We sell training equipment to schools and colleges, whose students learn robot programming and pick-and-place work at a bench. We need a six-axis collaborative robot arm for the desktop, delivered with an air gripper and its valve.

1. Volume: 2,500 a year. It is a mid-priced product, and cost matters after accuracy and safety.
2. Reach 450 mm from shoulder axis to wrist centre. Payload 0.75 kg at the tool flange, gripper included.
3. Repeatability ±0.1 mm. Every joint turns at 100°/s or more.
4. Travel each way: base and tool roll 300°, shoulder 120°, elbow 135°, the other two wrist joints 140°.
5. An 80 N push at the tool flange does no damage.
6. No joint drops when power fails or the two-channel stop button is pressed. The arm stops when it hits someone.
7. No electric wires hang along the arm.
8. With its valve it takes at most 250 x 330 mm of bench, cords aside. Upright, it fits under a shelf at 800 mm. Complete mass is at most 10 kg.
9. It bolts to slotted bench tops with M5 slot nuts. The slots may run either way.
10. Tool interface to ISO 9409-1-50-4-M6, with an M8 six-pole socket beside it for 24 V, two inputs and two outputs.
11. Supply: our 48 V, 5 A mains adapter, with a draw of about 130 W, and air at 5 bar in 4 mm tube.
12. Connections: two network ports, an encoder input, the stop button, and 16 inputs and 16 outputs at 24 V. No separate control box.
13. Students guide it by hand and store positions with a key near the tool. Its state shows from all sides.
14. The gripper holds 50 mm cubes and 50 mm round pieces.
15. Indoor use, IP20.

The maker machines, cuts sheet and assembles. Its suppliers cast, mould, forge, extrude, print, coat, and make circuit boards and drive components.

The designer's answer:

**What the shoulder has to hold**

The worst steady load is the arm held level. I estimate the links, each with the drive inside it, at 1.5 kg for the upper arm, 1.0 kg for the forearm, 0.65 kg for the first wrist and 0.85 kg for the head. With the 0.75 kg payload, the shoulder carries 9.81 x (1.6 x 0.45 + 0.65 x 0.37 + 1.0 x 0.29 + 1.5 x 0.12) = 14 N m. The same sum gives about 6.2 N m at the elbow and 1.7 N m at the wrist pitch.

The push is harsher. With the arm upright, 80 N at 0.45 m puts 36 N m on the shoulder.

Repeatability chooses the gearing. At 450 mm, 0.1 mm is 0.22 mrad, or 0.76 arcminutes. A planetary gear with 5 arcminutes of backlash would let the tool wander 0.65 mm. I take strain wave reducers, 100 to 1, with a crossed roller bearing at the output, so that one bearing also takes the tilting load.

**Two drive sizes, not one**

J1 to J3 get a size 17 reducer, rated 16 N m with a 37 N m peak. J4 to J6 get a size 11, rated 5 and 11 N m. The small one is too weak even for the elbow. The large one everywhere also fails: its reducer and motor weigh 0.24 kg more per joint, and three of them at 0.35, 0.37 and 0.45 m add 2.8 N m, which takes the shoulder to 16.8 N m against 16.

At 120°/s the motor runs at 2,000 rpm. With 70% gear efficiency the shoulder motor gives 14 / (100 x 0.7) = 0.20 N m, and a 50 x 8 mm frameless motor gives 0.25. The wrist motors are 40 x 8 mm and 0.1 N m.

Each drive is a cartridge: reducer, motor, encoder and board on one axis. It is built and tested on the bench, then slid into its link from the joint face, clocked by a dowel and screwed to a ledge. Building the motor directly into the casting would save a housing, but a fault would then show only in a finished arm. The housings and bearing plates are turned from 6061, because the rotor's air gap is 0.6 mm in the large drives and 0.4 in the small and the seats must share one chucking. The shafts are C45 with ground seats.

J1 to J3 have 0.3 N m spring brakes, which hold 30 N m at the joint. J4 to J6 have none, which keeps the wrist short. Gear and seal friction must hold them, helped by shorted windings in a stop.

One encoder on the rotor counts angle and turns, kept alive by a coin cell in the base. If counts are lost, notches across each joint gap need lining up only within 1.8°, half a rotor turn divided by 100.

**Links side by side**

If upper arm and forearm lay in one plane, links 58 mm wide at 135° of elbow bend would overlap out to 29 / sin 22.5° = 76 mm from the axis, twice the barrel's radius. So the forearm runs beside the upper arm and folds past it. The elbow turns 154° each way. The price is a wrist standing 86 mm to the side of the base axis.

The links and the base are A380 die castings, since 2,500 a year pays for dies and milling such hollow shapes from solid would waste most of the metal. Each arm is an open channel with 4 mm walls, so the die can pull its core. The outside has 0.8° of draft, and the drive bores keep at least 0.3 mm of stock a side for boring.

Under the 80 N push the upper arm's waist sees 80 x 320 = 25,600 N mm. Counting only 14 mm of each side wall, about 25 mm off centre, I is 70,000 mm⁴ and the stress 11 MPa. A push along the joint axes bends the channel the weak way, where it is only 20 mm deep and I is about 9,000 mm⁴. Near the shoulder that gives 80 x 420 x 13 / 9,000 = 49 MPa. A380 yields at about 160, so strength is ample. An open channel twists easily, though, so crossed ribs run inside it.

White ABS shells 2.4 mm thick close the channels. Their ribs end in tongues inside the castings, so a hand's push doesn't load the screws.

Each link sits on the drive before it by pilot, dowel and screws. At peak torque six M4 on a 14 mm radius need 37 / 0.014 / 6 / 0.15 = 2.9 kN of clamping each, and the small drives' four M3 need 1.9 kN. These screws are of class 12.9. Tightened to 3 and 1.5 N m, they clamp with 3 / (0.2 x 4) = 3.75 kN and 1.5 / (0.2 x 3) = 2.5 kN.

**The base under an off-centre neck**

The J1 drive hangs down to 23 mm above the foot, bridge included. In the middle of the base it would take the space of the upper circuit board. I put the neck over one end of a 162 x 115 mm base, with the control board and a braking resistor beneath it. The power board lies beside that, and the I/O board stands over both, cut away round the drive. They are built up on a steel lid that closes the base from below. The lid carries nothing of the arm: six M4 screws go straight from the casting into an 8 mm aluminium plate.

The stop button opens two switches in series for the motors and two more for the brakes, without any processor. The brakes have a supply wire of their own, so no motor can feed them while the arm falls.

**Wires inside, air outside**

Slip rings at six joints would add length and wear. Instead fine PTFE wires, ten at J1 and J2 and fewer beyond, run through a sleeve with an 8 mm bore in each hollow shaft, and twist. A rubber grip on a bridge over the board holds one end on the axis, and a clip in the next link, or at J6 a second grip in the output, holds the other. J1 turns 360° over 101 mm of free wire, or 3,560°/m. With the 6 mm spacers used at the other joints it would be 4,140°/m, and I allow about 3,950. So J1 gets 20 mm spacers. J6 gets them too: its wires twist over 80 mm, or 4,500°/m, which I allow there because they are thinner.

The sleeves have no room for two 4 mm air tubes. These run outside, tied to straps on both arms, with loops at the joints. It is the design's least tidy part. Toward the ends of travel I expect bends of about 6 mm radius where 12 is usual. Programs that often turn J1 or J6 fully will wear the tubes, and a loop a few millimetres off can catch, so the tie points are marked on them: 820 and 1,385 mm from the valve's fitting on one tube, 890, 1,305 and 1,445 mm on the other. A worn tube can burst and drop the piece, so beyond the valve the tube must be of a kind that suits these bends, and its life has to be tested.

**Gripper**

The bought gripper gives 48 N at 5 bar. Two finger faces at a friction of 0.2 hold 19 N. The tool weighs about 0.3 kg, which leaves 0.45 kg, or 4.4 N, for the piece. The finger faces stand 64 mm apart when open and 42 mm when closed.

**Assembly and service**

Work goes outward: J1 into the base, then the controller on its lid, then each link followed by the cartridge it houses, threading and clipping the wires on the way. Tool board, light ring, flange and shells come next, and gripper and tubes last. Removing a shell uncovers the drive board of J2, J3, J4 or J5. J6's lies behind the tool board, and J1's is reached through the base's lid. The coin cell sits behind a two-screw cover and is changed with the robot on. I expect about three years from it.

**Against the list**

- Volume suits the dies and moulds. Price: not costed; parts, tooling and labour have to be added up before release.
- Reach: met, 189 + 160 + 101 = 450 mm. Payload: met, 14 N m against 16.
- Repeatability: to be tested, since the channels' twist adds to the gears' error. Speed: met by the drives' rating, 120°/s.
- Travel: met, with 360, 135, 154, 160, 173 and 360°, except over the valve. There the shoulder's 120° is missed, as the arm meets the valve's fittings at about 116°. The controller's program, still to be written, has to block this and some other corners. For the 120° asked, valve and fittings must come below the elbow, 175 - 189 x sin 30° - 38 = 42 mm above the bench. Upright on the mounting plate they reach at least 8 + 26 + 13 = 47 mm. So the valve must lie there on its side, screwed from below and with an elbow at its inlet too, which makes 8 + 10 + 13 = 31 mm. Both air tubes then need new loops and new marks. In the shoulder's last 4° the upper arm can reach the I/O plugs, and at full elbow bend a tilted wrist can touch the upper arm.
- 80 N push: met for the drives' torque only with arm and wrist straight up, 36 of 37 N m, as a bent wrist puts the flange at 0.349 + 0.113 = 0.462 m and takes all 37; the tilting load on the output bearings is to be tested. Missed with the arm level, where a downward push takes the shoulder to 37 + 14 = 51 N m and a sideways one takes J1 to 80 x 0.47 = 38. J1 and J2 need a reducer for over 51 N m, and room for it. J4 must be checked with weighed parts: with the wrist turned, the flange stands 0.113 m from its axis, which gives 80 x 0.113 + 1.7 = 10.8 of 11 N m.
- No drop: met for J1 to J3; to be tested for J5 and J6. Missed for J4, which carries 1.7 N m on friction alone and needs a brake too, though that lengthens its drive and the forearm must make room for it. Collision stop: missed, as it relies on motor current alone, and that too is to be tested. A second, independent check must also be able to cut the motors. What it measures has to be worked out.
- Wires inside: met. The air tubes stay outside.
- Bench space: met, 214 x 290 mm, with the air tubes' loops hanging over the bench's edge. Height: met, 625 mm to the tool axis plus 56 to the gripper's fittings, 681 mm. Mass: met, 8.65 kg.
- Bench fixing: met, with slots in both directions. Screwed to the bench, the valve's bracket would get both its screws only where a bench slot runs along it. So it stands on a tongue of the mounting plate, held by two M3 screws.
- Tool interface: met for screws, pin and recess. The socket sits in the flange's rim, so a tool can't centre over the outside. Its wiring is met: six poles for 24 V, ground, two inputs and two outputs.
- Supply: met for 48 V and for air at 5 bar in 4 mm tube. The 130 W draw and the heat of a base without a fan are to be tested.
- Connections: met, all on one panel. The valve would take one of the 16 outputs, so the I/O board has a 17th for it. Of the 40 terminals, 40 - 16 - 17 = 7 are left for the supply. Key and two light rings: met. Guiding by hand: to be tested, since the motors must help the hand through 100 to 1 gears.
- 50 mm pieces: met. IP20: met, as gaps of 0.5 mm at the joints and round the sockets keep out a 12.5 mm ball.

**Open points**

The model that follows lacks the stronger reducers of J1 and J2, J4's brake, the second collision check, the lower valve and the tube for tight bends. Release waits for all of them.

design.py (build123d, millimetres) builds the pieces and their assembly, and ends with product, the parts list, where each made piece names the folder of its shop programs. Its other words: bodies: what moves as one, the first standing still; joins: how the copies of a body hold; joints: a tree, each at 0 in the pose drawn; holds_by: the pair that keeps a setting, or hand, or load; flexible: thin and springy; stops: copies that meet at the end of a range; couples: gears, screws, belts and cables; order: each copy with the way it comes from, and how far; show: about six seconds of the product at work; stands: false if it is held, hung or bolted down; mounted: what a wall, door or bench holds; hosted: borne by the machine named in part_of; bends: pressed aside as the other moves; edge: stands at a table's edge; yearly: how many are made in a year; spec: the ratings, loads, sizes and flows of such a product; drives: what moves each axis; tools: tool points with their payload; unit: two parts of one bought reducer or screw; harnesses: wires and cables with their ends, holds and runs, cut to length. Part 1 of 4:

FILE: design.py
"""Desktop six-axis collaborative arm, 450 mm reach, 0.75 kg payload, with air gripper and valve."""

import math
from collections import defaultdict
from types import SimpleNamespace as Sizes

from build123d import *


# Axes. The arm stands upright, the connector panel faces -x and the upper arm -y.
BENCH_Z, PLATE_T = 8, 8  # the fixing screws reach 8 into the bench's slots
BASE_Z = BENCH_Z + PLATE_T
SHOULDER_H, UPPER_L, FORE_L, WRIST_H, WRIST_Y = 167, 189, 160, 101, -86
Z2 = BASE_Z + SHOULDER_H
Z3 = Z2 + UPPER_L
Z4 = Z3 + FORE_L
Z6 = Z4 + WRIST_H
TOOL_ROLL = 40
JOINT_SPEED, RATIO = 120, 100
JOINT_GAP, SEAM_GAP = 0.5, 0.3

# Walls, draft and stock. Hidden inside corners that are drawn sharp get R 0.5 in the tool
WALL, SHELL, GROOVE = 3, 2.4, 0.45
DRAFT, CORE_DRAFT, SHUT_OFF, STOCK, LEAD_IN, SEAT_LEAD_IN = 0.8, 2, 3, 0.5, 0.3, 0.5
WEB_T, WEB_DRAFT, ROOT_R, TONGUE_W, TONGUE_L, TONGUE_PLAY = 1.2, 0.5, 0.6, 3.8, 3, 0.2  # ribs of the shells
SLOPE, CORE_SLOPE = math.tan(math.radians(DRAFT)), math.tan(math.radians(CORE_DRAFT))
PITCH = {2.5: 0.45, 3: 0.5, 4: 0.7, 5: 0.8, 6: 1, 8: 1}
CLEAR = {2.5: 2.9, 3: 3.4, 4: 4.5, 5: 5.5, 6: 6.6}

# Drive cartridges: z runs from the output face back to the board
LARGE = Sizes(name="Large", out_d=40, out_r=14, out_m=4, out_screw=12, out_angles=range(0, 360, 60), dowel=30, floor=5,
              nose_d=54, flange_d=68, flange_z=19.5, gear=26, teeth_d=43.2, pilot_d=48, o_ring=51, boss_d=26,
              bolt_r=30.5, bolts=range(30, 360, 60), bolt=20, tie_bolt=12, lamp_hole=240, lamp_posts=(120, 300), clock_pin=60,
              stator_d=50, gap_d=35, rotor_d=33.8, rotor_bore=26, coil=4, lead_r=21, slots=18, poles=20, brake=10,
              rated=16, peak=37, amps=2.9)
SMALL = Sizes(name="Small", out_d=28, out_r=9.5, out_m=3, out_screw=10, out_angles=range(45, 360, 90), dowel=0, floor=4,
              nose_d=43, flange_d=58, flange_z=16.5, gear=21, teeth_d=28, pilot_d=36, o_ring=39, boss_d=19,
              bolt_r=25.5, bolts=range(45, 360, 90), bolt=16, tie_bolt=10, lamp_hole=270, lamp_posts=(112, 292), clock_pin=90,
              stator_d=40, gap_d=25.5, rotor_d=24.7, rotor_bore=17, coil=3.6, lead_r=16.3, slots=12, poles=14, brake=0,
              rated=5, peak=11, amps=1.5)
PILOT, CABLE_HOLE, DOWEL_D, DOWEL_L, TIE_ANGLES = 1.5, 11, 3, 8, (0, 180)
DOWEL_SLIP, DOWEL_PRESS = DOWEL_D + 0.03, DOWEL_D - 0.02  # a dowel in a through hole is held by its interference alone
MARK_W, MARK_L = 1, 2.5  # zero marks on both sides of each joint
# Stations behind the reducer's back face
PLATE_Z, FRONT_BEARING_Z, SEAT_Z, ROTOR_Z, STACK_Z, REAR_BEARING_Z, BACK_Z = 2.5, 3.5, 6, 10, 12, 25, 31.5
STACK, ROTOR_L, SPIGOT, CAM_END, CAM_W = 8, 12, 1.2, 1.7, 6
BEARING_D, BEARING_OD, BEARING_W, SEAL_OD, SEAL_W = 15, 24, 5, 21, 3  # bearing 6802, lip seal 15 x 21 x 3
JOURNAL_D = BEARING_D + 0.01  # m5, ground
WAVES, WAVE_BORE, WAVE_T, WAVE_FREE = 3, 19.5, 0.35, 2  # the wave washer in front of the front bearing
OUTPUT_W, CAM_NOSE_D, INNER_SEAL_OD = 9.5, 12, 16  # the reducer's own lip seal 12 x 16 x 3 closes its hollow side
HUB_D, HUB_L, HUB_FLAT, SHAFT_BORE, SLEEVE_D, SLEEVE_WALL, SLEEVE_STOP = 14, 5, 6.5, 11, 10, 1, 1.5
SLEEVE_BORE, LINER_BORE = SLEEVE_D - 2 * SLEEVE_WALL, 6
CAM_SEAT_D = HUB_D + 0.03  # p6, ground with the journals; the wave generator is pressed on with retaining compound
STATOR_PLAY, PILOT_PLAY = 0.04, 0.01  # the bearing plate's two pilots leave the wave generator 0.008 off the spline's centre at most
O_CORD, O_GROOVE_W, O_GROOVE_DEPTH = 1, 1.5, 0.75  # O-ring between reducer and bearing plate: squeezed 25%, groove 70% full
RING_D, RING_W, RING_GAP, SHAFT_GAP = 20, 4, 1.5, 2  # the rotor's magnet ring and the shaft's end, under the board
SENSOR_R = 11.3  # the angle sensor lies outside the ring's rim, in 45 to 110 mT along the board
BRAKE_D, BRAKE_BORE, BRAKE_PILOT, BRAKE_SCREW_R, BRAKE_ANGLES = 50, 24, 26, 21.5, (30, 150, 270)
DISC_D, DISC_Z, DISC_T, DISC_HUB, DISC_FLATS = 34, 2, 1.5, 23, 20.6  # the disc slides on two flats, and comes off over the magnet ring
BOARD_T, BOARD_R, BOARD_HOLE, NOTCH_R, NOTCH_W = 1.6, 22, 12, 14, 5.5
POST_R, POST_ANGLES, SPACER_L, PILLAR_L, STUD_L = 17.5, (0, 120, 240), 6, 30, 5
BRIDGE_T, BRIDGE_W, BRIDGE_EYE, BUSH_L, BUSH_RIM = 2, 7, 14, 4, 15
HIGH_BRIDGE = 20  # over a joint that makes whole turns: the wires twist along 101 mm in J1 and 80 mm in J6
BRIDGE_PILLAR_L = PILLAR_L - HIGH_BRIDGE - BRIDGE_T
BUS_GRIP_BORE, GRIP_LAND = 3, 1
BUS_R, BUS_IN, BUS_OUT = 16.5, 60, 300
MOTOR_SOCKET, BRAKE_SOCKET = (-13.6, 7.2), (-14.5, -6.5)
TOOL_SOCKETS = {"bus": (14, 180), "tool": (15.5, 38), "lamp": (17, 300)}  # radius and angle: the plugs pass beside J6's bridge
for size in (LARGE, SMALL):
    size.body_d = size.stator_d + 4
    size.back = size.gear + BACK_Z
    size.board = size.back + size.brake + SPACER_L
    size.top = size.board + BOARD_T

# Arm links: x along the link, z from the joint face toward the shell. side: (x, half width); seam, border: (x, z)
UPPER = Sizes(length=UPPER_L, r=(38, 37.5), faces=(0, 0), inner=14, split=34, crown=76, blend=9,
              side=[(30, 35.4), (65, 32.2), (100, 30), (130, 29), (155, 31), (175, 36)],
              seam=[(-70, 19), (2, 19), (8, 34), (172, 34), (200, 13), (260, 13)],
              border=[(-70, 56), (188, 56), (204, 42), (260, 42)], posts=(62, 122), post_top=52, rib_angle=45, webs=(20, 160),
              clip=(142, 13, 34), strap=130, strap_lock=130, strap_tail=330, strap_lifted=(280, 320))
FORE = Sizes(length=FORE_L, r=(37.5, 33.5), faces=(0, -11), inner=27, split=48, crown=74, blend=10,
             side=[(16, 36), (40, 32), (70, 29), (100, 27.5), (125, 29), (146, 32.5)],
             seam=[(-70, 13), (-4, 13), (18, 48), (150, 48), (160, 20), (230, 20)],
             border=[(-70, 60), (158, 60), (172, 53), (230, 53)], posts=(52, 98), post_top=52, rib_angle=50, webs=(22, 135),
             clip=(115, 10, 48), strap=116, strap_lock=90, strap_lifted=(20, 50))
SHELL_LINES = [[(210, 23), (200, 11), (190, 8.5)], [(203, 27), (191, 14.5), (185, 13.5), (119, 15), (16, 10), (-7, 10), (-11, 13), (-14, 24)],
               [(127, 20), (76, 18.5), (42, 13.5)], [(5, 12.5), (-2, 22), (-3.5, 29)]]
LOUVRES, LOUVRE_SPAN, LOUVRE_L, LOUVRE_W, LOUVRE_STEP = 17, 74, 6.5, 1.3, 56.8
BEAM_WALL, RIB_T, LEDGE_T = 4, 4, 7

# Knuckles: z along the drive that they house, y toward the stub that the drive before turns. seam: (y, z)
SHOULDER = Sizes(r=38, face=41, stub_r=39.5, stub=50.5, stub_z=0, edge=17, seam=[(-11, 17), (-9, 2.1), (25.5, 0.2), (29.2, -70)],
                 shell_r=39.9, depth=46, corner=33, lug=(20, 20, -20), clip=-21.5, fields=[])
WRIST = Sizes(r=32.3, face=50, stub_r=33, stub=33.5, stub_z=0, edge=33, seam=[(1, 33), (3, 1.6), (24.8, 0.4), (28.5, -70)],
              shell_r=33.3, depth=33.5, corner=29, lug=(19, 19.5, -12), clip=-17.5, fields=[(-6, 26.5), (-23, 21)])
HEAD = Sizes(r=34, face=62, stub_r=32.8, stub=50.5, stub_z=30, edge=40.3, seam=[(0, 40.3), (2, 2), (34.8, 0.2), (38.5, -70)],
             shell_r=34.8, depth=28, corner=22, lug=(17, 21.5, 0), clip=12.5, fields=[(-5, 16)])
EDGE_SLOPE = 0.022
TONGUE_HOLE, TONGUE_INSET, TONGUE_ANGLES = 4.2, 4.3, (218, 322)

# Base: z from the top of the mounting plate
BASE_R, BASE_L, BASE_H, BASE_EDGE = 51.5, 162, 60, 7
BASE_Y = BASE_R - BASE_L / 2
NECK_R, NECK_H = 39.5, 110
LAMP_SEAT, LAMP_WALL, LAMP_STUD, LED_T, LEDS = 2.5, 2, 4, 1, 16
PANEL_X, PANEL_T, PANEL_W, PANEL_H, PANEL_Z, BAY_W = -62, 1.5, 105, 58, 30, 93
BAY_MOUTH = Plane((PANEL_X - 0.3, 0, BASE_H), z_dir=Vector(1, 0, 0).rotate(Axis.Y, SHUT_OFF))  # as cast, where the die's halves shut on each other; milled upright
PANEL_SCREWS = [(BASE_Y + side * 49.3, z) for side in (-1, 1) for z in (7, 36)]
FOOT_R, FOOT_ANGLES, FOOT_SEAT, FOOT_BOSS = 46, range(30, 360, 60), 44, 8.8
LID_R, LID_ANGLES, LID_Z, LID_T, LID_BOSS = 42, (60, 120, 240, 300), 0.5, 3, 5.6  # the lid lies sunk behind the milled foot
LID_TOP = LID_Z + LID_T
FEET, LID_SCREWS = ([(r * math.cos(math.radians(a)), r * math.sin(math.radians(a)) + (2 * BASE_Y if a > 180 else 0)) for a in angles]
                    for r, angles in ((FOOT_R, FOOT_ANGLES), (LID_R, LID_ANGLES)))
FOOT_PINS, FOOT_SLOT_TRAVEL = [(-49, BASE_Y + side * 50) for side in (1, -1)], 0.6  # two dowels place the base, one in a hole and one in a slot
HATCH_X, HATCH_Z, HATCH_D, HATCH_T, HATCH_SCREW_R, WINDOW_D, HATCH_RIB_X = 50.5, 28, 49.5, 1.5, 20, 32, 48  # the cell's hatch
CELL_D, CELL_H, HOLDER_D, HOLDER_FLOOR, HOLDER_LIP = 24.5, 5, 28, 2, 1  # CR2450
CONTACT_W, CONTACT_T, CONTACT_SINK, TAG_R, TAG_H = 3, 0.3, 0.5, 14.5, 5.5  # the holder's two springs and their solder tags
PLATE_W, PLATE_L, PLATE_Y = 200, 230, -17
PLATE_SLOTS = [(x * 89, y * 88, 90) for x in (-1, 1) for y in (-1, 1)] + [(x * 58, y * 105, 0) for x in (-1, 1) for y in (-1, 1)]
PLATE_SLOT_L = 38
PLATE_HOLES = [(x * 59, y * 90) for x in (-1, 1) for y in (-1, 1)] + [(-89, 0), (89, 0)]
TABLE_SCREWS = [(-89, 95), (89, 89), (89, -73), (-89, -80)]

# Sockets: depth behind the panel; legs: depth, place to either side and drill of the holes for their shells' legs and pegs
STANDOFF_L = 8
LOWER_Z = LID_Z + STANDOFF_L
UPPER_Z = LOWER_Z + BOARD_T + PILLAR_L
INLET = Sizes(ys=[-65], w=15, h=15, depth=16.5, z=LOWER_Z + BOARD_T, legs=[(6, 7.8, 2.2), (14.5, 7.8, 2.2), (6, 2.5, 1.7), (13.15, 2.9, 2), (9.5, 2.5, 2)])
ENCODER_PORT = Sizes(ys=[-29], w=12, h=13, depth=12, z=LOWER_Z + BOARD_T, ways=3)
NETWORK = Sizes(ys=[-12.7, 6.4], w=16, h=13.5, depth=19.8, z=LOWER_Z + BOARD_T, legs=[(9.4, 5.715, 3.25), (12.45, 7.745, 1.63)])  # RJ45 HR911105A
IO_PORT = Sizes(ys=[-56, -17], w=36.5, h=13, depth=12, z=UPPER_Z + BOARD_T, ways=10)
STOP_PORT = Sizes(ys=[10], w=8.5, h=13, depth=12, z=UPPER_Z + BOARD_T, ways=2)

# Boards in the base
POWER_BOARD = Sizes(outline=[(-61, -38), (-61, -75), (-31, -75), (-31, -89), (31, -89), (31, -73), (43, -73), (43, -38)],
                    holes=[(-35, -70), (26, -70), (26, -43), (-35, -43)], ports=[INLET],
                    sockets={"switch": (-25, -43), "arm": (38, -63.5), "control": (8, -43), "io": (-26.5, -81.5), "resistor": (37, -43), "cell": (38, -52)})
CONTROL_BOARD = Sizes(outline=[(-61, 16), (-61, -36), (43, -36), (43, 16)], holes=[(-35, 11), (-35, -31), (38, 11), (38, -31)], ports=[NETWORK],
                      sockets={"power": (20, -29), "io": (-18, -31), "lamp": (-10, 11)})
IO_BOARD = Sizes(outline=[(-61, 16), (-61, -75), (31, -75), (31, -30), (-26, -30), (-26, 16)],
                 holes=[*POWER_BOARD.holes[:3], *CONTROL_BOARD.holes[:2]], ports=[], sockets={"power": (-2, -65), "control": (-31, -2)})
TERMINAL_PITCH, PLUG_L = 3.5, 15
ROCKER_Y, ROCKER_Z, RESISTOR_Y = -46.5, 24, 29
RESISTOR_HOLES, RESISTOR_FOOT = [(-7, -8), (7, 8)], 2.5
SWITCH_H, KEY_PLAY, KEY_TRAVEL, KEY_PAD_D = 5, 0.5, 0.8, 16
CLIP_D, CLIP_T, CLIP_W, CLIP_REACH = 3.2, 1, 6, 7

# Tool flange to ISO 9409-1-50-4-M6, gripper and valve
FLANGE_D, FLANGE_T, FLANGE_SKIRT, SOCKET_Z, CAP_D, CAP_TOP = 63, 9.5, 2, -3.5, 11, 12
TOOL_R, TOOL_RECESS, RECESS_DEPTH, TOOL_PIN, PIN_ANGLE = 25, 31.5, 6, 6, 45  # tools centre in the recess
FLANGE_FLOOR = FLANGE_T - RECESS_DEPTH
WIRE_SLOT_W, WIRE_SLOT_L, WIRE_SLOT_Z, WIRE_Z, WIRE_GRIP_BORE = 5, 21, -5, -2.8, 2.5  # the socket's wires lie in a slot in the flange's back
ADAPTER_D, ADAPTER_T = 61, 4
ADAPTER_BOSS, GRIP_SCREW_X, GRIP_PIN_X = 5, 22, 11
GRIP_L, GRIP_W, GRIP_H, GRIP_PORTS, GRIP_PORT_Z = 72, 38, 15, (13, -13), 6.5
THROTTLE_D, THROTTLE_Z, SWIVEL_D, SWIVEL_Y, SWIVEL_L = 8.6, 8, 8, 8.4, 11  # the gripper's two speed controllers
SWIVEL_TURNS, SWIVEL_TILTS = (45, 15), (60, 45)  # their tube ports lie between them and lean back toward the arm
JAW_X, JAW_L, JAW_W, JAW_TOP, JAW_STROKE, JAW_SCREW_Y = 20, 16, 23, 19.5, 11, 8
FINGER_FOOT, FINGER_L, FINGER_FACE, HEEL = 3, 42, 12, 2  # flat lands on both sides of the notch grip in parallel; the heel lies on the jaw's end
FINGER = [(-JAW_L / 2, 0), (JAW_L / 2, 0), (JAW_L / 2, -HEEL), (14, -HEEL), (19, 22), (19, FINGER_L), (FINGER_FACE, FINGER_L), (FINGER_FACE, 36.5), (14.5, 30),
          (FINGER_FACE, 23.5), (FINGER_FACE, 7), (8.5, FINGER_FOOT), (-JAW_L / 2, FINGER_FOOT)]
GRIP_COVER_W, GRIP_COVER_T, GRIP_RAIL_Y, GRIP_PLUG_D = 12, 0.5, 11, 11
PINION_R, RACK_Y, RACK_Z = 3, 4.5, 11.5
VALVE_X, VALVE_Y, VALVE_Z, VALVE_W, VALVE_H = -88, -165, 6, 10, 26
VALVE_PORTS, VALVE_SCREWS = (17, 5), [(-14, 18), (12, 18)]
BRACKET_T, BRACKET_L, BRACKET_FOOT, BRACKET_H, BRACKET_CORNER, BRACKET_HOLES = 2, 54, 32, 30, 8, [(20, -19), (20, 17)]
TIE_W, TIE_T, TIE_TAIL = 4.8, 1.3, 9
TIE_LIFT = 1.3  # the hoses' small ties pass under the straps
MOUNT_W, MOUNT_T, MOUNT_H, MOUNT_SKEW = 12.5, 1, 3.4, 40  # tie mount behind the elbow

UP = (Align.CENTER, Align.CENTER, Align.MIN)
DOWN = (Align.CENTER, Align.CENTER, Align.MAX)
X, Y, Z = Vector(1, 0, 0), Vector(0, 1, 0), Vector(0, 0, 1)


def frame(origin, z_dir, x_dir=None):
    return Plane(origin, x_dir=x_dir, z_dir=z_dir).location


def point(place, *xyz):
    return (place * Pos(*xyz)).position


def way(place, *xyz):
    return point(place, *xyz) - place.position


def polar(r, angle, z=0):
    return (r * math.cos(math.radians(angle)), r * math.sin(math.radians(angle)), z)


def joint(name, size, origin, back, bus, clock, travel, on, moves, mark=0):
    """An axis: its cartridge lies from origin toward back, with its supply socket toward bus, its output's x toward clock."""
    return Sizes(name=name, size=size, case=frame(origin, back, bus) * Rot(0, 0, -BUS_IN), out=frame(origin, back, clock), zero=frame(origin, back, clock) * Rot(0, 0, mark),
                 back=back, travel=travel, on=on, moves=moves, bridge_z=HIGH_BRIDGE if travel > 180 else SPACER_L)


BENCH_AT, BASE_AT = Pos(0, 0, BENCH_Z), Pos(0, 0, BASE_Z)
SHOULDER.at = frame((0, 0, Z2), -Y, -X)
UPPER.at = frame((0, -SHOULDER.face - JOINT_GAP, Z2), -Y, Z)
FORE.at = frame((0, -SHOULDER.face, Z3), Y, Z)
WRIST.at = frame((0, WRIST_Y, Z4), Z, X)
HEAD.at = frame((0, WRIST_Y + HEAD.stub_z, Z6), -Y, -X)
J1 = joint("J1", LARGE, (0, 0, Z2 - SHOULDER.stub + 4), -Z, -Y, X, 360, "base", "shoulder")
J2 = joint("J2", LARGE, point(SHOULDER.at, 0, 0, SHOULDER.face + 15), Y, -Z, X, 135, "shoulder", "upper arm")
J3 = joint("J3", LARGE, point(UPPER.at, UPPER_L, 0, -22), -Y, -Z, X, 154, "upper arm", "forearm")
J4 = joint("J4", SMALL, point(WRIST.at, 0, WRIST.stub - PILOT, 0), Y, -Z, X, 160, "forearm", "wrist")
J5 = joint("J5", SMALL, point(WRIST.at, 0, 0, WRIST.face + 16), -Z, -X, X, 173, "wrist", "head")
J6 = joint("J6", SMALL, point(HEAD.at, 0, 0, HEAD.face + 10), Y, -Z, (-Z).rotate(Axis.Y, 45 - TOOL_ROLL), 360, "head", "tool", -90)
AXES = [J1, J2, J3, J4, J5, J6]
for link, before, housed in zip((SHOULDER, UPPER, FORE, WRIST, HEAD), AXES, AXES[1:]):
    link.before, link.housed = before, housed
    link.hub, link.seat = link.at.inverse() * before.out, link.at.inverse() * housed.case
# Light rings; face: the casting's face on the cartridge's z; post: the standoffs between reducer and LED ring
BASE_LAMP = Sizes(name="Base", r=NECK_R, h=6, post=8, drive=J1, face=J1.case.position.Z - BASE_Z - NECK_H)
HEAD_LAMP = Sizes(name="Head", r=HEAD.r, h=7.5, post=6, drive=J6, face=HEAD.seat.position.Z - HEAD.face)
for lamp in (BASE_LAMP, HEAD_LAMP):
    lamp.led = lamp.drive.size.flange_z - lamp.post
ADAPTER_AT = J6.out * Pos(0, 0, -FLANGE_T) * Rot(0, 0, -PIN_ANGLE) * Rot(180, 0, 0)
GRIP_AT = ADAPTER_AT * Pos(0, 0, ADAPTER_T)
VALVE_AT = Pos(VALVE_X, VALVE_Y, BASE_Z)
PANEL_AT = BASE_AT * frame((PANEL_X - PANEL_T, 0, 0), X, Y)
HATCH_AT = BASE_AT * frame((HATCH_X, BASE_Y, HATCH_Z), X, Z)


# ---------------------------------------------------------------- features

def cone(r, z0, z1, slope=0.0, x=0, y=0, turn=0):
    """A round of radius r at z0 that grows by slope on its way to z1."""
    plane, h = Plane((x, y, z0), x_dir=polar(1, turn), z_dir=(0, 0, z1 - z0)), abs(z1 - z0)
    return Solid.make_cone(r, r + slope * h, h, plane) if slope else Solid.make_cylinder(r, h, plane)


def polygon(points, plane=Plane.XY):
    return plane * Face(Wire.make_polygon([(*p, 0) for p in points]))


def stepped(start, steps, inside=False):
    """The (r, z) line of a turned side from its steps (diameter, end), with a lead-in on each outer corner."""
    line, sign = [], -1 if inside else 1
    radii = [-sign * 1000, *(d / 2 for d, _ in steps), -sign * 1000]
    for k, (d, end) in enumerate(steps):
        r = d / 2
        lead, tail = (rise if rise < 0.7 else LEAD_IN for rise in (sign * (r - radii[k]), sign * (r - radii[k + 2])))
        line += [(r - sign * lead, start), (r, start + lead)] if lead > 0 else [(r, start)]
        line += [(r, end - tail), (r - sign * tail, end)] if tail > 0 else [(r, end)]
        start = end
    return list(dict.fromkeys((round(r, 4), round(z, 4)) for r, z in line))


def turned(start, outside, inside):
    return Solid.revolve(polygon(stepped(start, outside) + stepped(start, inside, True)[::-1], Plane.XZ), 360, Axis.Z)


def ring(bore, outer, z0, z1):
    return turned(z0, [(outer, z1)], [(bore, z1)])


def cut(kind, place, at, d, depth, through=True, over=0, lead=0, spare=1, run=(0, 0, 0)):
    """A machined round that starts at a point of a frame and goes depth along its z: seat (H7), pocket, slot, groove, mark, spot, drill, ream or tap.

    lead: the chamfer at its mouth; spare: how far the drill goes on beyond a reamer; run: from one end of a slot to the other."""
    return Sizes(kind=kind, at=point(place, *at), along=way(place, 0, 0, math.copysign(1, depth)), d=d, depth=abs(depth), through=through, over=over, spare=spare,
                 run=way(place, *run), lead=lead or {"seat": SEAT_LEAD_IN, "ream": LEAD_IN}.get(kind, 0))


def drilled_depth(c):
    return c.depth + (3 * PITCH[c.d] if c.kind == "tap" else c.spare if c.kind == "ream" else 0)


def drilled_d(c):
    return round(c.d - 0.2, 1) if c.kind == "ream" else round(c.d - (PITCH[c.d] - 0.001 if c.kind == "tap" else 0), 2)


def slot(c):
    mouth = Plane(c.at + c.run / 2, x_dir=c.run, z_dir=c.along)
    with BuildPart() as room:
        with BuildSketch(mouth):
            SlotCenterToCenter(c.run.length, c.d)
        extrude(amount=c.depth)
        if c.lead:
            with BuildSketch(mouth):
                SlotCenterToCenter(c.run.length, c.d + 2 * c.lead)
            extrude(amount=2 * c.lead, taper=45)
    return room.part


def machine(cuts):
    """Takes the cuts out of the piece that is being built."""
    for c in cuts:
        if c.kind == "slot":
            add(slot(c), mode=Mode.SUBTRACT)
            continue
        line = [(0, -c.over), (c.d / 2, -c.over), (c.d / 2, c.depth), (0, c.depth)]
        if c.kind == "groove":
            line = [((c.d + side * O_GROOVE_W) / 2, z) for side, z in ((-1, 0), (1, 0), (1, c.depth), (-1, c.depth))]
        if not c.through:
            r, end = drilled_d(c) / 2, drilled_depth(c)
            line[3:] = [(r, c.depth), (r, end), (0, end + r * math.tan(math.radians(20)))]
        add(frame(c.at, c.along) * Solid.revolve(polygon(line, Plane.XZ), 360, Axis.Z), mode=Mode.SUBTRACT)
        if c.lead:
            add(frame(c.at, c.along) * cone(c.d / 2 + c.lead + 0.05, -0.05, c.lead + 0.1, -1), mode=Mode.SUBTRACT)


def seat_cuts(place, size, face, ledge, lamp_r=0):
    """Bore, ledge, threads and clocking hole for a cartridge; face: where the link's joint face lies on the cartridge's z."""
    seat, sunk = size.gear + SEAT_Z, LAMP_SEAT if lamp_r else 0
    cuts = [cut("seat", place, (0, 0, face + sunk), size.flange_d, seat - face - sunk, over=1 + sunk),
            cut("pocket", place, (0, 0, seat), size.body_d + 1, ledge + 1),
            cut("drill", place, polar(size.bolt_r, size.clock_pin, seat), DOWEL_D + 0.1, ledge + 1, lead=LEAD_IN),
            *(cut("tap", place, polar(size.bolt_r, a, seat), 3, ledge + 1) for a in size.bolts)]
    if lamp_r:
        cuts += [cut("pocket", place, (0, 0, face), 2 * (lamp_r - LAMP_WALL), LAMP_SEAT, over=1, lead=LEAD_IN),
                 cut("drill", place, polar(size.bolt_r, size.lamp_hole, seat), CLEAR[3], ledge + 1)]
    return cuts


def hub_cuts(place, size):
    """Pilot, cable hole, bolt holes and dowel hole for the output of the drive before."""
    return [cut("seat", place, (0, 0, PILOT), size.out_d, -PILOT, over=0.5),
            cut("drill", place, (0, 0, 0), CABLE_HOLE, -size.floor - 0.5),
            *(cut("drill", place, polar(size.out_r, a), CLEAR[size.out_m], -size.floor - 0.5) for a in size.out_angles),
            cut("ream", place, polar(size.out_r, size.dowel), DOWEL_PRESS, -size.floor - 0.5)]


def zero_mark(piece_at, j, face, r, side):
    """A notch in the rim of a joint's face, which lies through a point of the piece; side: 1 on the housing, -1 on what it turns.

    Marks in line tell the drive which turn of its rotor is the joint's zero, to which they need be true only within 1.8 degrees."""
    place = piece_at.inverse() * j.zero
    return cut("mark", place, (r, 0, point(place.inverse(), *face).Z), MARK_W, side * MARK_L, over=0.2)


def beyond(seam, corners, plane, radius):
    """All that lies on the shell's side of a seam."""
    with BuildPart() as side:
        with BuildSketch(plane) as outline:
            add(polygon([*seam, *corners]))
            fillet([v for v in outline.vertices() if any(math.dist((v.X, v.Y), p) < 0.01 for p in seam[1:-1])], radius)
        extrude(amount=80, both=True)
    return side.part


def screw_well(x, y, seat, end):
    """A shell's tube for a sunk M3 screw, from its seat to beyond the skin: the tube, then its hollows."""
    toward = math.copysign(1, end - seat)
    return cone(4.6, seat, end, SLOPE, x, y), [cone(3.1, seat + 2 * toward, end, SLOPE, x, y), cone(CLEAR[3] / 2, seat - toward, seat + 3 * toward, 0, x, y)]


def web(outline, plane, tip, toward):
    """A shell's drafted rib with an outline in a plane, WEB_T thick at the height tip and thicker toward the root."""
    half = [(WEB_T / 2, tip), (WEB_T / 2 + 100 * math.tan(math.radians(WEB_DRAFT)), tip + 100 * toward)]
    with BuildPart() as rib:
        extrude(polygon(outline, plane), 3, both=True)
        extrude(polygon(half + [(-t, z) for t, z in half[::-1]], Plane(plane.origin, x_dir=plane.z_dir, z_dir=-plane.x_dir)), 60, both=True, mode=Mode.INTERSECT)
    return rib.part


def roots(edges, lining):
    """Those edges of a shell's ribs and posts that lie on its inner face."""
    return [e for e in edges if lining.shell().distance_to(e @ 0.5) < 0.001]


# ---------------------------------------------------------------- upper arm and forearm

def arm_outline(arm, full, inset, z):
    r0, r1 = (r * full - inset for r in arm.r)
    side = [(0, r0), *((x, w * full - inset) for x, w in arm.side), (arm.length, r1)]
    return Wire([Edge.make_three_point_arc((0, -r0, z), (-r0, 0, z), (0, r0, z)),
                 Edge.make_spline([Vector(x, y, z) for x, y in side], [X, X], parameters=[x for x, _ in side], scale=False),
                 Edge.make_three_point_arc((arm.length, r1, z), (arm.length + r1, 0, z), (arm.length, -r1, z)),
                 Edge.make_spline([Vector(x, -y, z) for x, y in side[::-1]], [-X, -X], parameters=[arm.length - x for x, _ in side[::-1]], scale=False)])


def arm_hood(arm, wall=0.0):
    """The shell's body: a drafted skirt, then a crown that rounds off to a narrow flat."""
    rise, last = arm.crown - wall - arm.split, math.radians(84)
    pitch = rise * last / 12
    rows = [(arm.split - pitch * k, 1) for k in range(math.ceil((arm.split - 10) / pitch), 0, -1)]
    rows += [(arm.split + rise * math.sin(last * k / 12) / math.sin(last), 0.28 + 0.72 * math.cos(last * k / 12)) for k in range(13)]
    return Solid.make_loft([arm_outline(arm, full, wall - 0.3 + (z - arm.split) * (1.9 if wall == SHELL else 1.3) * SLOPE, z) for z, full in rows])


def beam_section(arm, x, w, wall):
    low = arm.inner + wall
    h = arm.split - low
    half = [(0.42 * w, low + 0.03 * h), (0.78 * w, low + 0.25 * h), (0.95 * w, low + 0.62 * h), (w, arm.split), (w, arm.split + 9), (0.6 * w, arm.split + 18)]
    points = [(0, low), *half, (0, arm.split + 20), *((-y, z) for y, z in half[::-1])]
    points = points[7:] + points[:7]
    steps = [16, 14, 9, 8.5, 9.5, 11.5, 12]
    marks = [sum((steps + steps[::-1])[:k]) for k in range(15)]
    return Wire([Edge.make_spline([Vector(x, y, z) for y, z in points], periodic=True, parameters=marks)])


def arm_beam(arm, wall=0.0):
    """The waisted channel between the two barrels."""
    rows = [(0, arm.r[0] - 3), *arm.side, (arm.length, arm.r[1] - 3)]
    return Solid.make_loft([beam_section(arm, x, w - wall - (1.1 if min(x, arm.length - x) <= 30 else 0.1), wall) for x, w in rows])


def arm_beyond(arm, shift=0.0):
    return Pos(0, 0, shift) * beyond(arm.seam, [(arm.seam[-1][0], 130), (arm.seam[0][0], 130)], Plane.XZ, 4)


def arm_floors(arm):
    """Tops of the floor on the drive before and of the ledge for the arm's own drive."""
    return arm.hub.position.Z + arm.before.size.floor, arm.seat.position.Z + arm.housed.size.gear + SEAT_Z + LEDGE_T


def arm_room(arm):
    with BuildPart() as room:
        add(arm_beam(arm, BEAM_WALL))
        for angle in (-arm.rib_angle, arm.rib_angle):  # crossed ribs carry the channel's twist
            with BuildSketch(Plane.XY.offset(arm.inner)), Locations(*[(x, 0) for x in arm.posts]):
                Rectangle(96, RIB_T, rotation=angle)
            extrude(amount=arm.split - arm.inner - 1, taper=CORE_DRAFT, mode=Mode.SUBTRACT)
    return room.part


def arm_casting(arm):
    ends, floors, size = (0, arm.length), arm_floors(arm), arm.housed.size
    with BuildPart() as link:
        add(arm_beam(arm))
        for x, r, z, turn in zip(ends, arm.r, arm.faces, (180, 0)):
            add(cone(r - SLOPE * (arm.split - z), z, 95, SLOPE, x, turn=turn))
        beam = link.faces().filter_by(GeomType.BSPLINE)[0]
        fillet([e for e in beam.edges() if e.bounding_box().size.X < 60], arm.blend)
        add(arm_beyond(arm), mode=Mode.SUBTRACT)
        add(arm_room(arm), mode=Mode.SUBTRACT)
        for x, r, z, turn in zip(ends, arm.r, floors, (180, 0)):
            add(cone(r - WALL - 0.6, z - 2, 95, 1.5 * SLOPE, x, turn=turn), mode=Mode.SUBTRACT)
            add(cone(r - 2.6, z, 4, SLOPE, x, turn=turn))
        add(cone(34.8, -1, arm.hub.position.Z - PILOT, -4 * CORE_SLOPE if arm is UPPER else -3 * CORE_SLOPE), mode=Mode.SUBTRACT)
        add(cone(size.flange_d / 2 - 0.3, arm.faces[1] - 1, floors[1] - LEDGE_T - STOCK, -1.5 * SLOPE, arm.length), mode=Mode.SUBTRACT)
        add(cone(size.body_d / 2 + 0.2, floors[1] - LEDGE_T - 1, floors[1] + 1, -CORE_SLOPE, arm.length), mode=Mode.SUBTRACT)
        x, y, z = arm.clip
        add(cone(3.2, z, arm.inner + 2, CORE_SLOPE, x, y - CLIP_REACH))  # post for a cable clip
        for x in arm.posts:  # posts for the shell's screws
            add(cone(5.4 if arm is UPPER else 3.1, arm.post_top, arm.inner + 1.5, 1.5 * SLOPE, x))
            if arm is UPPER:
                add(cone(3.3, arm.post_top - 2.5, 0, 1.5 * SLOPE, x), mode=Mode.SUBTRACT)
    return link.part


def arm_clips(arm):
    """Frames of the two cable clips: z off the casting, y along the cable, x toward the screw."""
    return [frame((22, 0, arm_floors(arm)[0]), Z, -Y), frame(arm.clip, Z, -Y)]


def arm_cuts(arm):
    near, far = arm_clips(arm)
    cuts = seat_cuts(arm.seat, arm.housed.size, arm.faces[1] - arm.seat.position.Z, LEDGE_T) + hub_cuts(arm.hub, arm.before.size)
    cuts += [cut("tap", near, (CLIP_REACH, 0, 0), 3, -7), cut("tap", far, (CLIP_REACH, 0, 0), 3, -5.5, through=False)]
    for j, x, r, z, side in zip((arm.before, arm.housed), (0, arm.length), arm.r, arm.faces, (-1, 1)):
        cuts.append(zero_mark(arm.at, j, (x, 0, z), r - SLOPE * (arm.split - z), side))
    for x in arm.posts:
        at = (x, 0, arm.post_top)
        cuts.append(cut("drill", Pos(), at, CLEAR[3], -3) if arm is UPPER else cut("tap", Pos(), at, 3, -7.5, through=False))
    return cuts


def make_arm(arm):
    with BuildPart() as link:
        add(arm_casting(arm))
        machine(arm_cuts(arm))
    return link.part


def stripe(line, width):
    """A narrow band along a line of (x, y) points."""
    left, right = [], []
    for before, at, after in zip([line[0], *line], line, [*line[1:], line[-1]]):
        across = (Vector(after) - Vector(before)).normalized().cross(Z) * width / 2
        left.append((at[0] + across.X, at[1] + across.Y))
        right.append((at[0] - across.X, at[1] - across.Y))
    return polygon(left + right[::-1])


def arm_styling(arm):
    """What is sunk into the shell: the field inside its border, the lines of the middle band, and a framed row of louvres over the drive."""
    inner = arm.r[1] - LOUVRE_L + 0.5
    border = [(arm.r[1] + 2, -41), *((inner, 4.1 * k) for k in range(-10, 11, 2)), (arm.r[1] + 2, 41)]
    with BuildPart() as grooves:
        with BuildSketch(Plane.XY.offset(arm.border[-1][1] + 3.5)):
            with Locations((arm.length, 0)), PolarLocations(arm.r[1] - 1, LOUVRES, -LOUVRE_SPAN / 2, LOUVRE_SPAN, endpoint=True):
                Rectangle(LOUVRE_L, LOUVRE_W)
            add(Pos(arm.length, 0) * stripe([polar(r, a)[:2] for r, a in border], 1))
            if arm is UPPER:
                add([stripe([(x, side * y) for x, y in line], 1.2) for line in SHELL_LINES for side in (-1, 1)])
        extrude(amount=50, dir=Z)
        if arm is UPPER:  # on the steep flank the frame's arc is a step, open toward the louvres
            extrude(Pos(arm.length, 0, LOUVRE_STEP) * polygon([polar(r + grow, a)[:2] for grow, arc in ((0, border[1:-1]), (1.5, border[-2:0:-1])) for r, a in arc]), 10, dir=Z)
        add(arm_hood(arm, 2 * GROOVE), mode=Mode.SUBTRACT)
    with BuildPart() as field:
        add(beyond(arm.border, [(arm.border[-1][0], 130), (arm.border[0][0], 130)], Plane.XZ, 8))
        add(arm_hood(arm, GROOVE), mode=Mode.SUBTRACT)
    return field.part, grooves.part


def arm_webs(arm):
    """Ribs across the shell that end in tongues inside the casting's walls; those at the posts are arches that brace them."""
    tip, rim, arch = arm.split - TONGUE_L, arm.split + SEAM_GAP, (arm.split + arm.crown) / 2
    channel = arm_beam(arm, BEAM_WALL)
    with BuildPart() as ribs:
        for x in (*arm.posts, *arm.webs):
            low, high = (max(hit.Y for hit, _ in channel.find_intersection_points(Axis((x, 0, z), Y))) - TONGUE_PLAY - 0.1 for z in (tip, arm.split))
            inside = low - TONGUE_W - 3
            root = [(2, 90), (2, arch), (inside - 4, arch), (inside, arch - 4)] if x in arm.posts else [(inside - 2, 90)]
            for side in (-1, 1):
                outline = [(low - TONGUE_W, tip), (low - 0.6, tip), (low, tip + 1), (high, rim), (50, rim), (50, 90), *root]
                add(web([(side * y, z) for y, z in outline], Plane.YZ.offset(x), tip, 1))
        add(arm_hood(arm, 1.6), mode=Mode.INTERSECT)
    return ribs.part


def make_arm_shell(arm):
    lining = arm_hood(arm, SHELL)
    with BuildPart() as room:
        add(lining)
        for x in arm.posts:
            add(cone(3, arm.post_top, 90, 0.7 * SLOPE, x) if arm is UPPER else screw_well(x, 0, arm.post_top, 90)[0], mode=Mode.SUBTRACT)
    with BuildPart() as shell:
        add(arm_hood(arm))
        add(arm_beyond(arm, SEAM_GAP), mode=Mode.INTERSECT)
        for sunk in arm_styling(arm):
            add(sunk, mode=Mode.SUBTRACT)
        add(room.part, mode=Mode.SUBTRACT)
        add(arm_webs(arm))
        if arm is UPPER:
            at_ribs = [e for e in shell.edges() for x in (*arm.posts, *arm.webs) if all(abs((e @ t).X - x) < 3.6 for t in (0, 0.5, 1)) and (e @ 0.5).Z > arm.split + 1]
            fillet(roots(at_ribs, lining), ROOT_R)
        for x in arm.posts:
            add(cone(1.2, arm.post_top - 1, arm.crown - SHELL, -0.005, x) if arm is UPPER else screw_well(x, 0, arm.post_top, 90)[1], mode=Mode.SUBTRACT)
    return shell.part


def make_arm_strap(arm):
    """A cable tie drawn tight round a link, for the air hoses."""
    middle, skins = Vector(arm.strap, 0, arm.split), (arm_hood(arm), arm_beam(arm, -0.25))
    rays = [Y.rotate(Axis.X, a) for a in range(0, 360, 10)]
    reach = [max((hit - middle).dot(ray) for hit, _ in skins[ray.Z < -0.01].find_intersection_points(Axis(middle, ray))) + 0.2 for ray in rays]
    first, last = (a // 10 for a in arm.strap_lifted)
    for k in range(first - 1, last + 2):
        reach[k] += TIE_LIFT if first <= k <= last else TIE_LIFT / 2
    inner, outer = (Wire([Edge.make_spline([middle + ray * (r + t) for ray, r in zip(rays, reach)], periodic=True)]) for t in (0, TIE_T))
    with BuildPart() as strap:
        extrude(Face(outer, [inner]), TIE_W / 2, both=True)
        lock = arm.strap_lock // 10
        with Locations(frame(middle + rays[lock] * (reach[lock] + 3.7), rays[lock], X)):
            Box(TIE_W + 2.6, 6.5, 5.6)
        if arm is UPPER:
            tail = arm.strap_tail // 10
            with Locations(frame(middle + rays[tail] * (reach[tail] + TIE_T / 2), rays[tail], X)):
                Box(TIE_W - 1, TIE_T, TIE_TAIL, align=UP)
    return strap.part


def make_tie_mount():
    with BuildPart() as mount:
        with BuildSketch():
            RectangleRounded(MOUNT_W, MOUNT_W, 1.5)
        extrude(amount=MOUNT_T)
        Box(6, 4, MOUNT_H, align=UP)
        with Locations((0, 0, MOUNT_T)):
            Box(3.2, 4, TIE_LIFT, align=UP, mode=Mode.SUBTRACT)
    return mount.part


# ---------------------------------------------------------------- shoulder, wrist and head

def knuckle_edge(k, y):
    """Height of the drafted face under the knuckle's closed ring."""
    return k.edge - EDGE_SLOPE * (y - k.seam[0][0])


def knuckle_beyond(k, shift=0.0):
    return Pos(0, -shift, -shift) * beyond([(-80, knuckle_edge(k, -80)), *k.seam], [(-80, -70)], Plane.YZ, 3)


def knuckle_floor(k):
    return k.hub.position.Y - k.before.size.floor


def along_stub(k, r, y0, y1, slope):
    return frame((0, 0, k.stub_z), Y, Z) * cone(r, y0, y1, slope, turn=180 if k.stub_z else 0)


def knuckle_room(k, grow=0.0):
    floor, r = knuckle_floor(k) + grow, k.r - WALL - 0.5 + grow
    with BuildPart() as room:
        with BuildSketch(Plane.XY.offset(-5 if k.stub_z else 0)):
            with BuildLine():
                ThreePointArc((r, 0), (0, r), (-r, 0))
                Polyline((-r, 0), (-r - 1, -45), (r + 1, -45), (r, 0))
            make_face()
        extrude(amount=k.face, dir=Z)
        add(along_stub(k, k.stub_r - WALL + grow + (-0.4 if k.stub_z else 0.3), -15, k.stub, -1.5 * SLOPE))
        extrude(polygon([(-60, -60), (floor, -60), (floor, knuckle_edge(k, floor) + grow), (-60, knuckle_edge(k, -60) + grow)], Plane.YZ), 60, both=True, mode=Mode.INTERSECT)
    return room.part


def knuckle_lugs(k):
    x, y, z = k.lug
    with BuildPart() as lugs:
        with BuildSketch(Plane.XZ.offset(3.2 - y)):
            with Locations((-x, z + 3), (x, z + 3)):
                RectangleRounded(6, 6.6, 1)
        extrude(amount=y - 3.2 - knuckle_floor(k) - 1, taper=-1.5)
        if k.stub_z:
            add(knuckle_room(k, 0.6), mode=Mode.INTERSECT)
            add(knuckle_beyond(k), mode=Mode.SUBTRACT)
    return lugs.part


def knuckle_recess(k):
    """The hollow of the stub round the drive before, cored down to the barrel beside the hub."""
    y, z = k.hub.position.Y + PILOT, k.stub_z + k.before.size.out_d / 2 + 1.6
    with BuildPart() as recess:
        add(along_stub(k, k.stub_r - WALL - 0.4, k.stub + 1, 10, -1.3 * CORE_SLOPE))
        extrude(polygon([(0, -60), (y, -60), (y, z), (0, z + CORE_SLOPE * y)], Plane.YZ), 60, both=True, mode=Mode.SUBTRACT)
        add(cone(k.r - 0.5, 0, 90, turn=-90), mode=Mode.SUBTRACT)
    return recess.part


def knuckle_casting(k):
    size, ledge = k.housed.size, k.seat.position.Z - k.housed.size.gear - SEAT_Z
    with BuildPart() as link:
        add(cone(k.r, -15, k.face + 20, turn=-90))
        add(along_stub(k, k.stub_r, 0, k.stub, -SLOPE))
        if k is SHOULDER:
            add(along_stub(k, k.stub_r, 0, -12, -3 * CORE_SLOPE))
        if k.stub_z:
            fillet(link.edges().filter_by(GeomType.BSPLINE), 6)
            split(bisect_by=Plane.XY.offset(k.stub_z - k.stub_r))
        split(bisect_by=Plane.XY.offset(k.face), keep=Keep.BOTTOM)
        add(knuckle_beyond(k), mode=Mode.SUBTRACT)
        add(knuckle_room(k), mode=Mode.SUBTRACT)
        add(knuckle_lugs(k))
        if k is not WRIST:
            add(knuckle_recess(k), mode=Mode.SUBTRACT)
        add(cone(size.flange_d / 2 - 0.3, k.face + 1, ledge + STOCK, -CORE_SLOPE), mode=Mode.SUBTRACT)
        add(cone(size.body_d / 2 + 0.2, ledge + 1, k.edge - 2, -CORE_SLOPE), mode=Mode.SUBTRACT)
    return link.part


def knuckle_clip(k):
    return frame((0, knuckle_floor(k), k.clip), -Y, X)


def knuckle_tongues(k):
    """Where the shell's two tongues enter the ring round the drive."""
    spots = [polar(k.r - TONGUE_INSET, a) for a in TONGUE_ANGLES]
    return [(x, y, knuckle_edge(k, y)) for x, y, _ in spots]


def knuckle_cuts(k):
    size, (x, y, z) = k.housed.size, k.lug
    ledge = k.seat.position.Z - size.gear - SEAT_Z - knuckle_edge(k, size.bolt_r)
    floor = k.before.size.floor + PILOT
    cuts = seat_cuts(k.seat, size, k.seat.position.Z - k.face, ledge, k.r if k is HEAD else 0) + hub_cuts(k.hub, k.before.size)
    cuts.append(cut("tap", knuckle_clip(k), (CLIP_REACH, 0, -floor), 3, floor + 0.5))
    cuts += [zero_mark(k.at, k.before, (0, k.stub, k.stub_z), k.stub_r - SLOPE * k.stub, -1), zero_mark(k.at, k.housed, (0, 0, k.face), k.r, 1)]
    for side in (-x, x):
        cuts += [cut("spot", Pos(), (side, y, z - 1.5), 10, 1.5), cut("tap", Pos(), (side, y, z), 3, 7)]
    return cuts + [cut("spot", Pos(), at, TONGUE_HOLE, TONGUE_L, over=0.2) for at in knuckle_tongues(k)]


def make_knuckle(k):
    with BuildPart() as link:
        add(knuckle_casting(k))
        machine(knuckle_cuts(k))
    return link.part


def knuckle_hood(k, wall=0.0):
    with BuildPart() as hood:
        with BuildSketch(Plane.XY.offset(44)):
            Circle(k.shell_r - wall)
            if not k.stub_z:
                Rectangle(2 * (k.shell_r - wall), 70, align=(Align.CENTER, Align.MIN))
        extrude(amount=wall - 44 - k.depth, taper=DRAFT)
        fillet([e for e in hood.edges().group_by(Axis.Z)[0] if e.center().Y < 60], k.corner - wall)
    return hood.part


def knuckle_field(k, y, z, depth):
    """A shallow field sunk in the shell, behind y and below z."""
    with BuildPart() as field:
        add(beyond([(-60, z), (y, z), (y + 2, -60)], [(-60, -60)], Plane.YZ, 2))
        add(knuckle_hood(k, depth), mode=Mode.SUBTRACT)
    return field.part


def knuckle_louvres(k):
    with BuildPart() as grooves:
        with BuildSketch(Plane.XY.offset(-17)):
            if k is SHOULDER:
                with PolarLocations(k.shell_r - 1.5, LOUVRES, 270 - LOUVRE_SPAN / 2, LOUVRE_SPAN, endpoint=True):
                    Rectangle(LOUVRE_L, LOUVRE_W)
            else:
                with Locations((0, -16)), GridLocations(2 * LOUVRE_W, 0, LOUVRES, 1):
                    Rectangle(LOUVRE_W, LOUVRE_L - 1.5)
        extrude(amount=-40, taper=-DRAFT)
        add(knuckle_hood(k, 2 * GROOVE), mode=Mode.SUBTRACT)
    return grooves.part


def knuckle_webs(k):
    """Two ribs down the shell's wall that end in the tongues."""
    r, z = k.r - TONGUE_INSET, knuckle_tongues(k)[0][2]
    inner, outer, rim, tip = r - TONGUE_W / 2, r + TONGUE_W / 2, z - SEAM_GAP, z + TONGUE_L - 0.5
    outline = [(inner + 0.5, tip), (outer - 0.5, tip), (outer - 0.03, tip - 0.8), (outer, rim), (50, rim), (50, -60), (inner - 1.4, -60), (inner + 0.03, tip - 0.8)]
    with BuildPart() as ribs:
        add([web(outline, Plane.XZ.rotated((0, 0, a)), tip, -1) for a in TONGUE_ANGLES])
        add(knuckle_hood(k, 1.6), mode=Mode.INTERSECT)
    return ribs.part


def make_knuckle_shell(k):
    x, y, z = k.lug
    wells, lining = [screw_well(side, y, z, -60) for side in (-x, x)], knuckle_hood(k, SHELL)
    with BuildPart() as room:
        add(lining)
        add([tube for tube, _ in wells], mode=Mode.SUBTRACT)
    with BuildPart() as shell:
        add(knuckle_hood(k))
        add(knuckle_beyond(k, SEAM_GAP), mode=Mode.INTERSECT)
        add(room.part, mode=Mode.SUBTRACT)
        for _, hollows in wells:
            add(hollows, mode=Mode.SUBTRACT)
        add(knuckle_webs(k))
        if k is WRIST:
            fillet(roots([e for e in shell.edges(Select.NEW) if e.bounding_box().size.Z > 3], lining), ROOT_R)
        for level, corner in enumerate(k.fields, 1):
            add(knuckle_field(k, *corner, level * GROOVE), mode=Mode.SUBTRACT)
        if k is HEAD:
            add(cone(7.2, -k.depth - 1, -k.depth + 4), mode=Mode.SUBTRACT)  # teaching key
        else:
            add(knuckle_louvres(k), mode=Mode.SUBTRACT)
    return shell.part


def key_profile():
    """The teaching key, from its tip over the switch out through the head shell."""
    top = HEAD.depth + HEAD.seat.position.Z - SMALL.top - PILLAR_L - BOARD_T - SWITCH_H - KEY_PLAY
    inner = top - SHELL
    return [(0, 0), (1.5, 0), (1.6, top - 1.2), (5, top - 1.2), (5.2, inner - 1.4), (8.5, inner - 1.4), (8.48, inner), (7, inner), (6.9, top + 0.3), (6.4, top + 0.8), (0, top + 0.8)]


def make_teaching_key():
    with BuildPart() as key:
        revolve(polygon(key_profile(), Plane.XZ), Axis.Z)
    return key.part


def make_light_ring(lamp):
    """The lens stands in the casting's mouth, and the LED ring is screwed down on its lip."""
    r, lip, seat, foot = lamp.r, lamp.face - lamp.led, lamp.r - LAMP_WALL - 0.25, 0.2 - LAMP_SEAT
    spigot = [(r - 3.4, lip), (r - 4.6, lip), (r - 4.63, foot), (seat - 0.3, foot), (seat - 0.03, foot + 0.4), (seat, 0)]
    with BuildPart() as lens:
        revolve(polygon([*spigot, (r, 0), (r - 0.15, lamp.h), (r - 3.1, lamp.h)], Plane.XZ), Axis.Z)
    return lens.part

# ---------------------------------------------------------------- base

def base_outline(inset, bay, reach):
    with BuildSketch() as outline:
        with Locations((0, BASE_Y)):
            SlotOverall(BASE_L - 2 * inset, 2 * (BASE_R - inset), rotation=90)
            Rectangle(reach, bay, align=(Align.MAX, Align.CENTER))
        fillet(outline.vertices().filter_by_position(Axis.X, -55, -30), 6 + inset)
    return outline.sketch


def base_casting():
    ledge = J1.case.position.Z - BASE_Z - LARGE.gear - SEAT_Z
    with BuildPart() as room:
        extrude(Pos(0, 0, -STOCK) * base_outline(WALL, BAY_W, 90), BASE_H - WALL + STOCK, taper=DRAFT)
        fillet(room.edges().group_by(Axis.Z)[-1], BASE_EDGE - WALL)
        add(cone(NECK_R - WALL, ledge - LEDGE_T, BASE_H - 10, 1.5 * SLOPE))
        add([cone(FOOT_BOSS / 2, -STOCK, BASE_H, 1.3 * SLOPE, x, y) for x, y in FEET], mode=Mode.SUBTRACT)
        with BuildSketch(Plane.XY.offset(LID_TOP)):
            for (x, y), angle in zip([*LID_SCREWS, (HATCH_RIB_X, BASE_Y)], [*LID_ANGLES, 0]):
                with Locations(Pos(x, y) * Rot(0, 0, angle) * Pos(5, 0)):
                    SlotCenterToCenter(10, LID_BOSS)
        extrude(amount=BASE_H, taper=-DRAFT, mode=Mode.SUBTRACT)
    with BuildPart() as base:
        extrude(Pos(0, 0, -STOCK) * base_outline(0, PANEL_W + 2, 80), BASE_H + STOCK, taper=DRAFT)
        fillet(base.edges().group_by(Axis.Z)[-1], BASE_EDGE)
        add(cone(NECK_R, NECK_H, BASE_H - 1, SLOPE))
        fillet([e for e in base.edges().filter_by(GeomType.CIRCLE) if abs(e.arc_center.Z - BASE_H) < 0.01 and abs(e.radius - NECK_R) < 1], 3)
        split(bisect_by=BAY_MOUTH)
        add(room.part, mode=Mode.SUBTRACT)
        add(cone(LARGE.flange_d / 2 - 0.3, NECK_H + 1, ledge + STOCK, -1.5 * SLOPE), mode=Mode.SUBTRACT)
        add(cone(LARGE.body_d / 2 + 0.2, ledge - LEDGE_T - 1, ledge - 2.5, -CORE_SLOPE), mode=Mode.SUBTRACT)
    return base.part


def base_cuts():
    seat, hatch, rib = BASE_AT.inverse() * J1.case, BASE_AT.inverse() * HATCH_AT, HATCH_X - HATCH_RIB_X + LID_BOSS / 2 + 1
    cuts = [*seat_cuts(seat, LARGE, seat.position.Z - NECK_H, LEDGE_T, NECK_R), zero_mark(BASE_AT, J1, (0, 0, NECK_H), NECK_R, 1)]
    for x, y in FEET:
        cuts += [cut("spot", Pos(), (x, y, BASE_H), 7.5, FOOT_SEAT - BASE_H, over=0.5), cut("drill", Pos(), (x, y, 0), CLEAR[4], FOOT_SEAT + 0.5)]
    cuts += [cut("ream", Pos(FOOT_PINS[0]), (0, 0, 0), DOWEL_SLIP, DOWEL_L / 2 + 0.5, through=False),
             cut("slot", Pos(FOOT_PINS[1]), (0, -FOOT_SLOT_TRAVEL / 2, 0), DOWEL_SLIP, DOWEL_L / 2 + 0.5, lead=LEAD_IN, run=(0, FOOT_SLOT_TRAVEL, 0))]
    cuts += [cut("tap", Pos(), (x, y, LID_TOP), 3, 6.5, through=False) for x, y in LID_SCREWS]
    cuts += [cut("tap", BASE_AT.inverse() * PANEL_AT, (y, z, PANEL_T), 3, 6, through=False) for y, z in PANEL_SCREWS]
    cuts += [cut("pocket", hatch, (0, 0, BASE_R - HATCH_X), HATCH_D + 0.5, HATCH_X - BASE_R), cut("pocket", hatch, (0, 0, 0), WINDOW_D, -rib),
             *(cut("tap", hatch, (side * HATCH_SCREW_R, 0, 0), 3, -rib) for side in (-1, 1))]
    return cuts


def make_base_housing():
    with BuildPart() as base:
        add(base_casting())
        split(bisect_by=Plane.XY)
        split(bisect_by=Plane.YZ.offset(PANEL_X))
        machine(base_cuts())
    return base.part


def hatch_sketch():
    with BuildSketch() as flat:
        Circle(HATCH_D / 2)
        with PolarLocations(HATCH_SCREW_R, 2):
            Circle(CLEAR[3] / 2, mode=Mode.SUBTRACT)
    return flat.sketch


def make_cell_cover():
    with BuildPart() as cover:
        extrude(hatch_sketch(), HATCH_T)
    return cover.part


def plate_sketch():
    """A tongue at one corner carries the valve's bracket."""
    side, top, edge = PLATE_W / 2, PLATE_Y + PLATE_L / 2, PLATE_Y - PLATE_L / 2
    tongue, end = VALVE_X + BRACKET_FOOT, VALVE_Y - BRACKET_L / 2
    with BuildSketch() as flat:
        add(polygon([(-side, top), (-side, end), (tongue, end), (tongue, edge), (side, edge), (side, top)]))
        fillet(flat.vertices(), 8)
        with Locations((0, PLATE_Y)):
            with Locations(*[Pos(x, y) * Rot(0, 0, angle) for x, y, angle in PLATE_SLOTS]):
                SlotOverall(PLATE_SLOT_L, 6, mode=Mode.SUBTRACT)
    return flat.sketch


def plate_cuts():
    return [*(cut("tap", Pos(), (x, y, PLATE_T), 4, -PLATE_T) for x, y in FEET),
            *(cut("tap", Pos(), (VALVE_X + x, VALVE_Y + y, PLATE_T), 3, -PLATE_T) for x, y in BRACKET_HOLES),
            *(cut("ream", Pos(), (x, y, PLATE_T), DOWEL_D, -DOWEL_L / 2, through=False, spare=0) for x, y in FOOT_PINS),
            *(cut("drill", Pos(), (x, y + PLATE_Y, PLATE_T), CLEAR[4], -PLATE_T) for x, y in PLATE_HOLES)]


def make_mounting_plate():
    with BuildPart() as plate:
        extrude(plate_sketch(), PLATE_T, dir=Z)
        machine(plate_cuts())
    return plate.part


def lid_sketch():
    with BuildSketch() as flat:
        add(base_outline(WALL + 0.4, BAY_W - 0.8, -PANEL_X - 0.3))
        with Locations(*[Pos(foot) * Rot(0, 0, a) * Pos(5, 0) for foot, a in zip(FEET, FOOT_ANGLES)]):
            SlotCenterToCenter(10, FOOT_BOSS + 1.2, mode=Mode.SUBTRACT)
    return flat.sketch


def lid_cuts():
    return ([cut("drill", Pos(), (x, y, LID_T), 4.2, -LID_T) for x, y in POWER_BOARD.holes + CONTROL_BOARD.holes]
            + [cut("tap", Pos(), (x, y + RESISTOR_Y, LID_T), 2.5, -LID_T) for x, y in RESISTOR_HOLES])


def countersink(d, spots):
    """Holes for ISO 10642 screws from the underside."""
    with Locations(*[frame((x, y, 0), -Z) for x, y in spots]):
        CounterSinkHole(CLEAR[d] / 2, 1.12 * d, counter_sink_angle=90)


def make_bottom_lid():
    with BuildPart() as lid:
        extrude(lid_sketch(), LID_T)
        machine(lid_cuts())
        countersink(3, LID_SCREWS)
    return lid.part


def panel_sketch():
    with BuildSketch() as flat:
        with Locations((BASE_Y, PANEL_Z)):
            RectangleRounded(PANEL_W, PANEL_H, 6)
        for port in (INLET, ENCODER_PORT, NETWORK, IO_PORT, STOP_PORT):
            with Locations(*[(y, port.z + port.h / 2) for y in port.ys]):
                Rectangle(port.w + 1, port.h + 1, mode=Mode.SUBTRACT)
        with Locations((ROCKER_Y, ROCKER_Z)):
            Rectangle(12.9, 19.2, mode=Mode.SUBTRACT)
        with Locations(*PANEL_SCREWS):
            Circle(CLEAR[3] / 2, mode=Mode.SUBTRACT)
    return flat.sketch


def make_connector_panel():
    with BuildPart() as panel:
        extrude(panel_sketch(), PANEL_T)
    return panel.part


# ---------------------------------------------------------------- boards

def make_base_board(board):
    with BuildPart() as card:
        with BuildSketch() as flat:
            add(polygon(board.outline))
            fillet(flat.vertices(), 1.5)
            with Locations(*board.holes):
                Circle(1.6, mode=Mode.SUBTRACT)
            for port in board.ports:
                for depth, across, d in port.legs:
                    with Locations(*[(PANEL_X + depth, y + side * across) for y in port.ys for side in (-1, 1)]):
                        Circle(d / 2, mode=Mode.SUBTRACT)
        extrude(amount=BOARD_T)
    return card.part


def make_round_board(hollow):
    with BuildPart() as card:
        with BuildSketch():
            Circle(BOARD_R)
            if hollow:
                Circle(BOARD_HOLE / 2, mode=Mode.SUBTRACT)
                with Locations((-BOARD_R, 0)):
                    SlotOverall(2 * (BOARD_R - NOTCH_R), NOTCH_W, mode=Mode.SUBTRACT)
            with Locations(*[polar(POST_R, a) for a in POST_ANGLES]):
                Circle(1.35, mode=Mode.SUBTRACT)
        extrude(amount=BOARD_T)
    return card.part
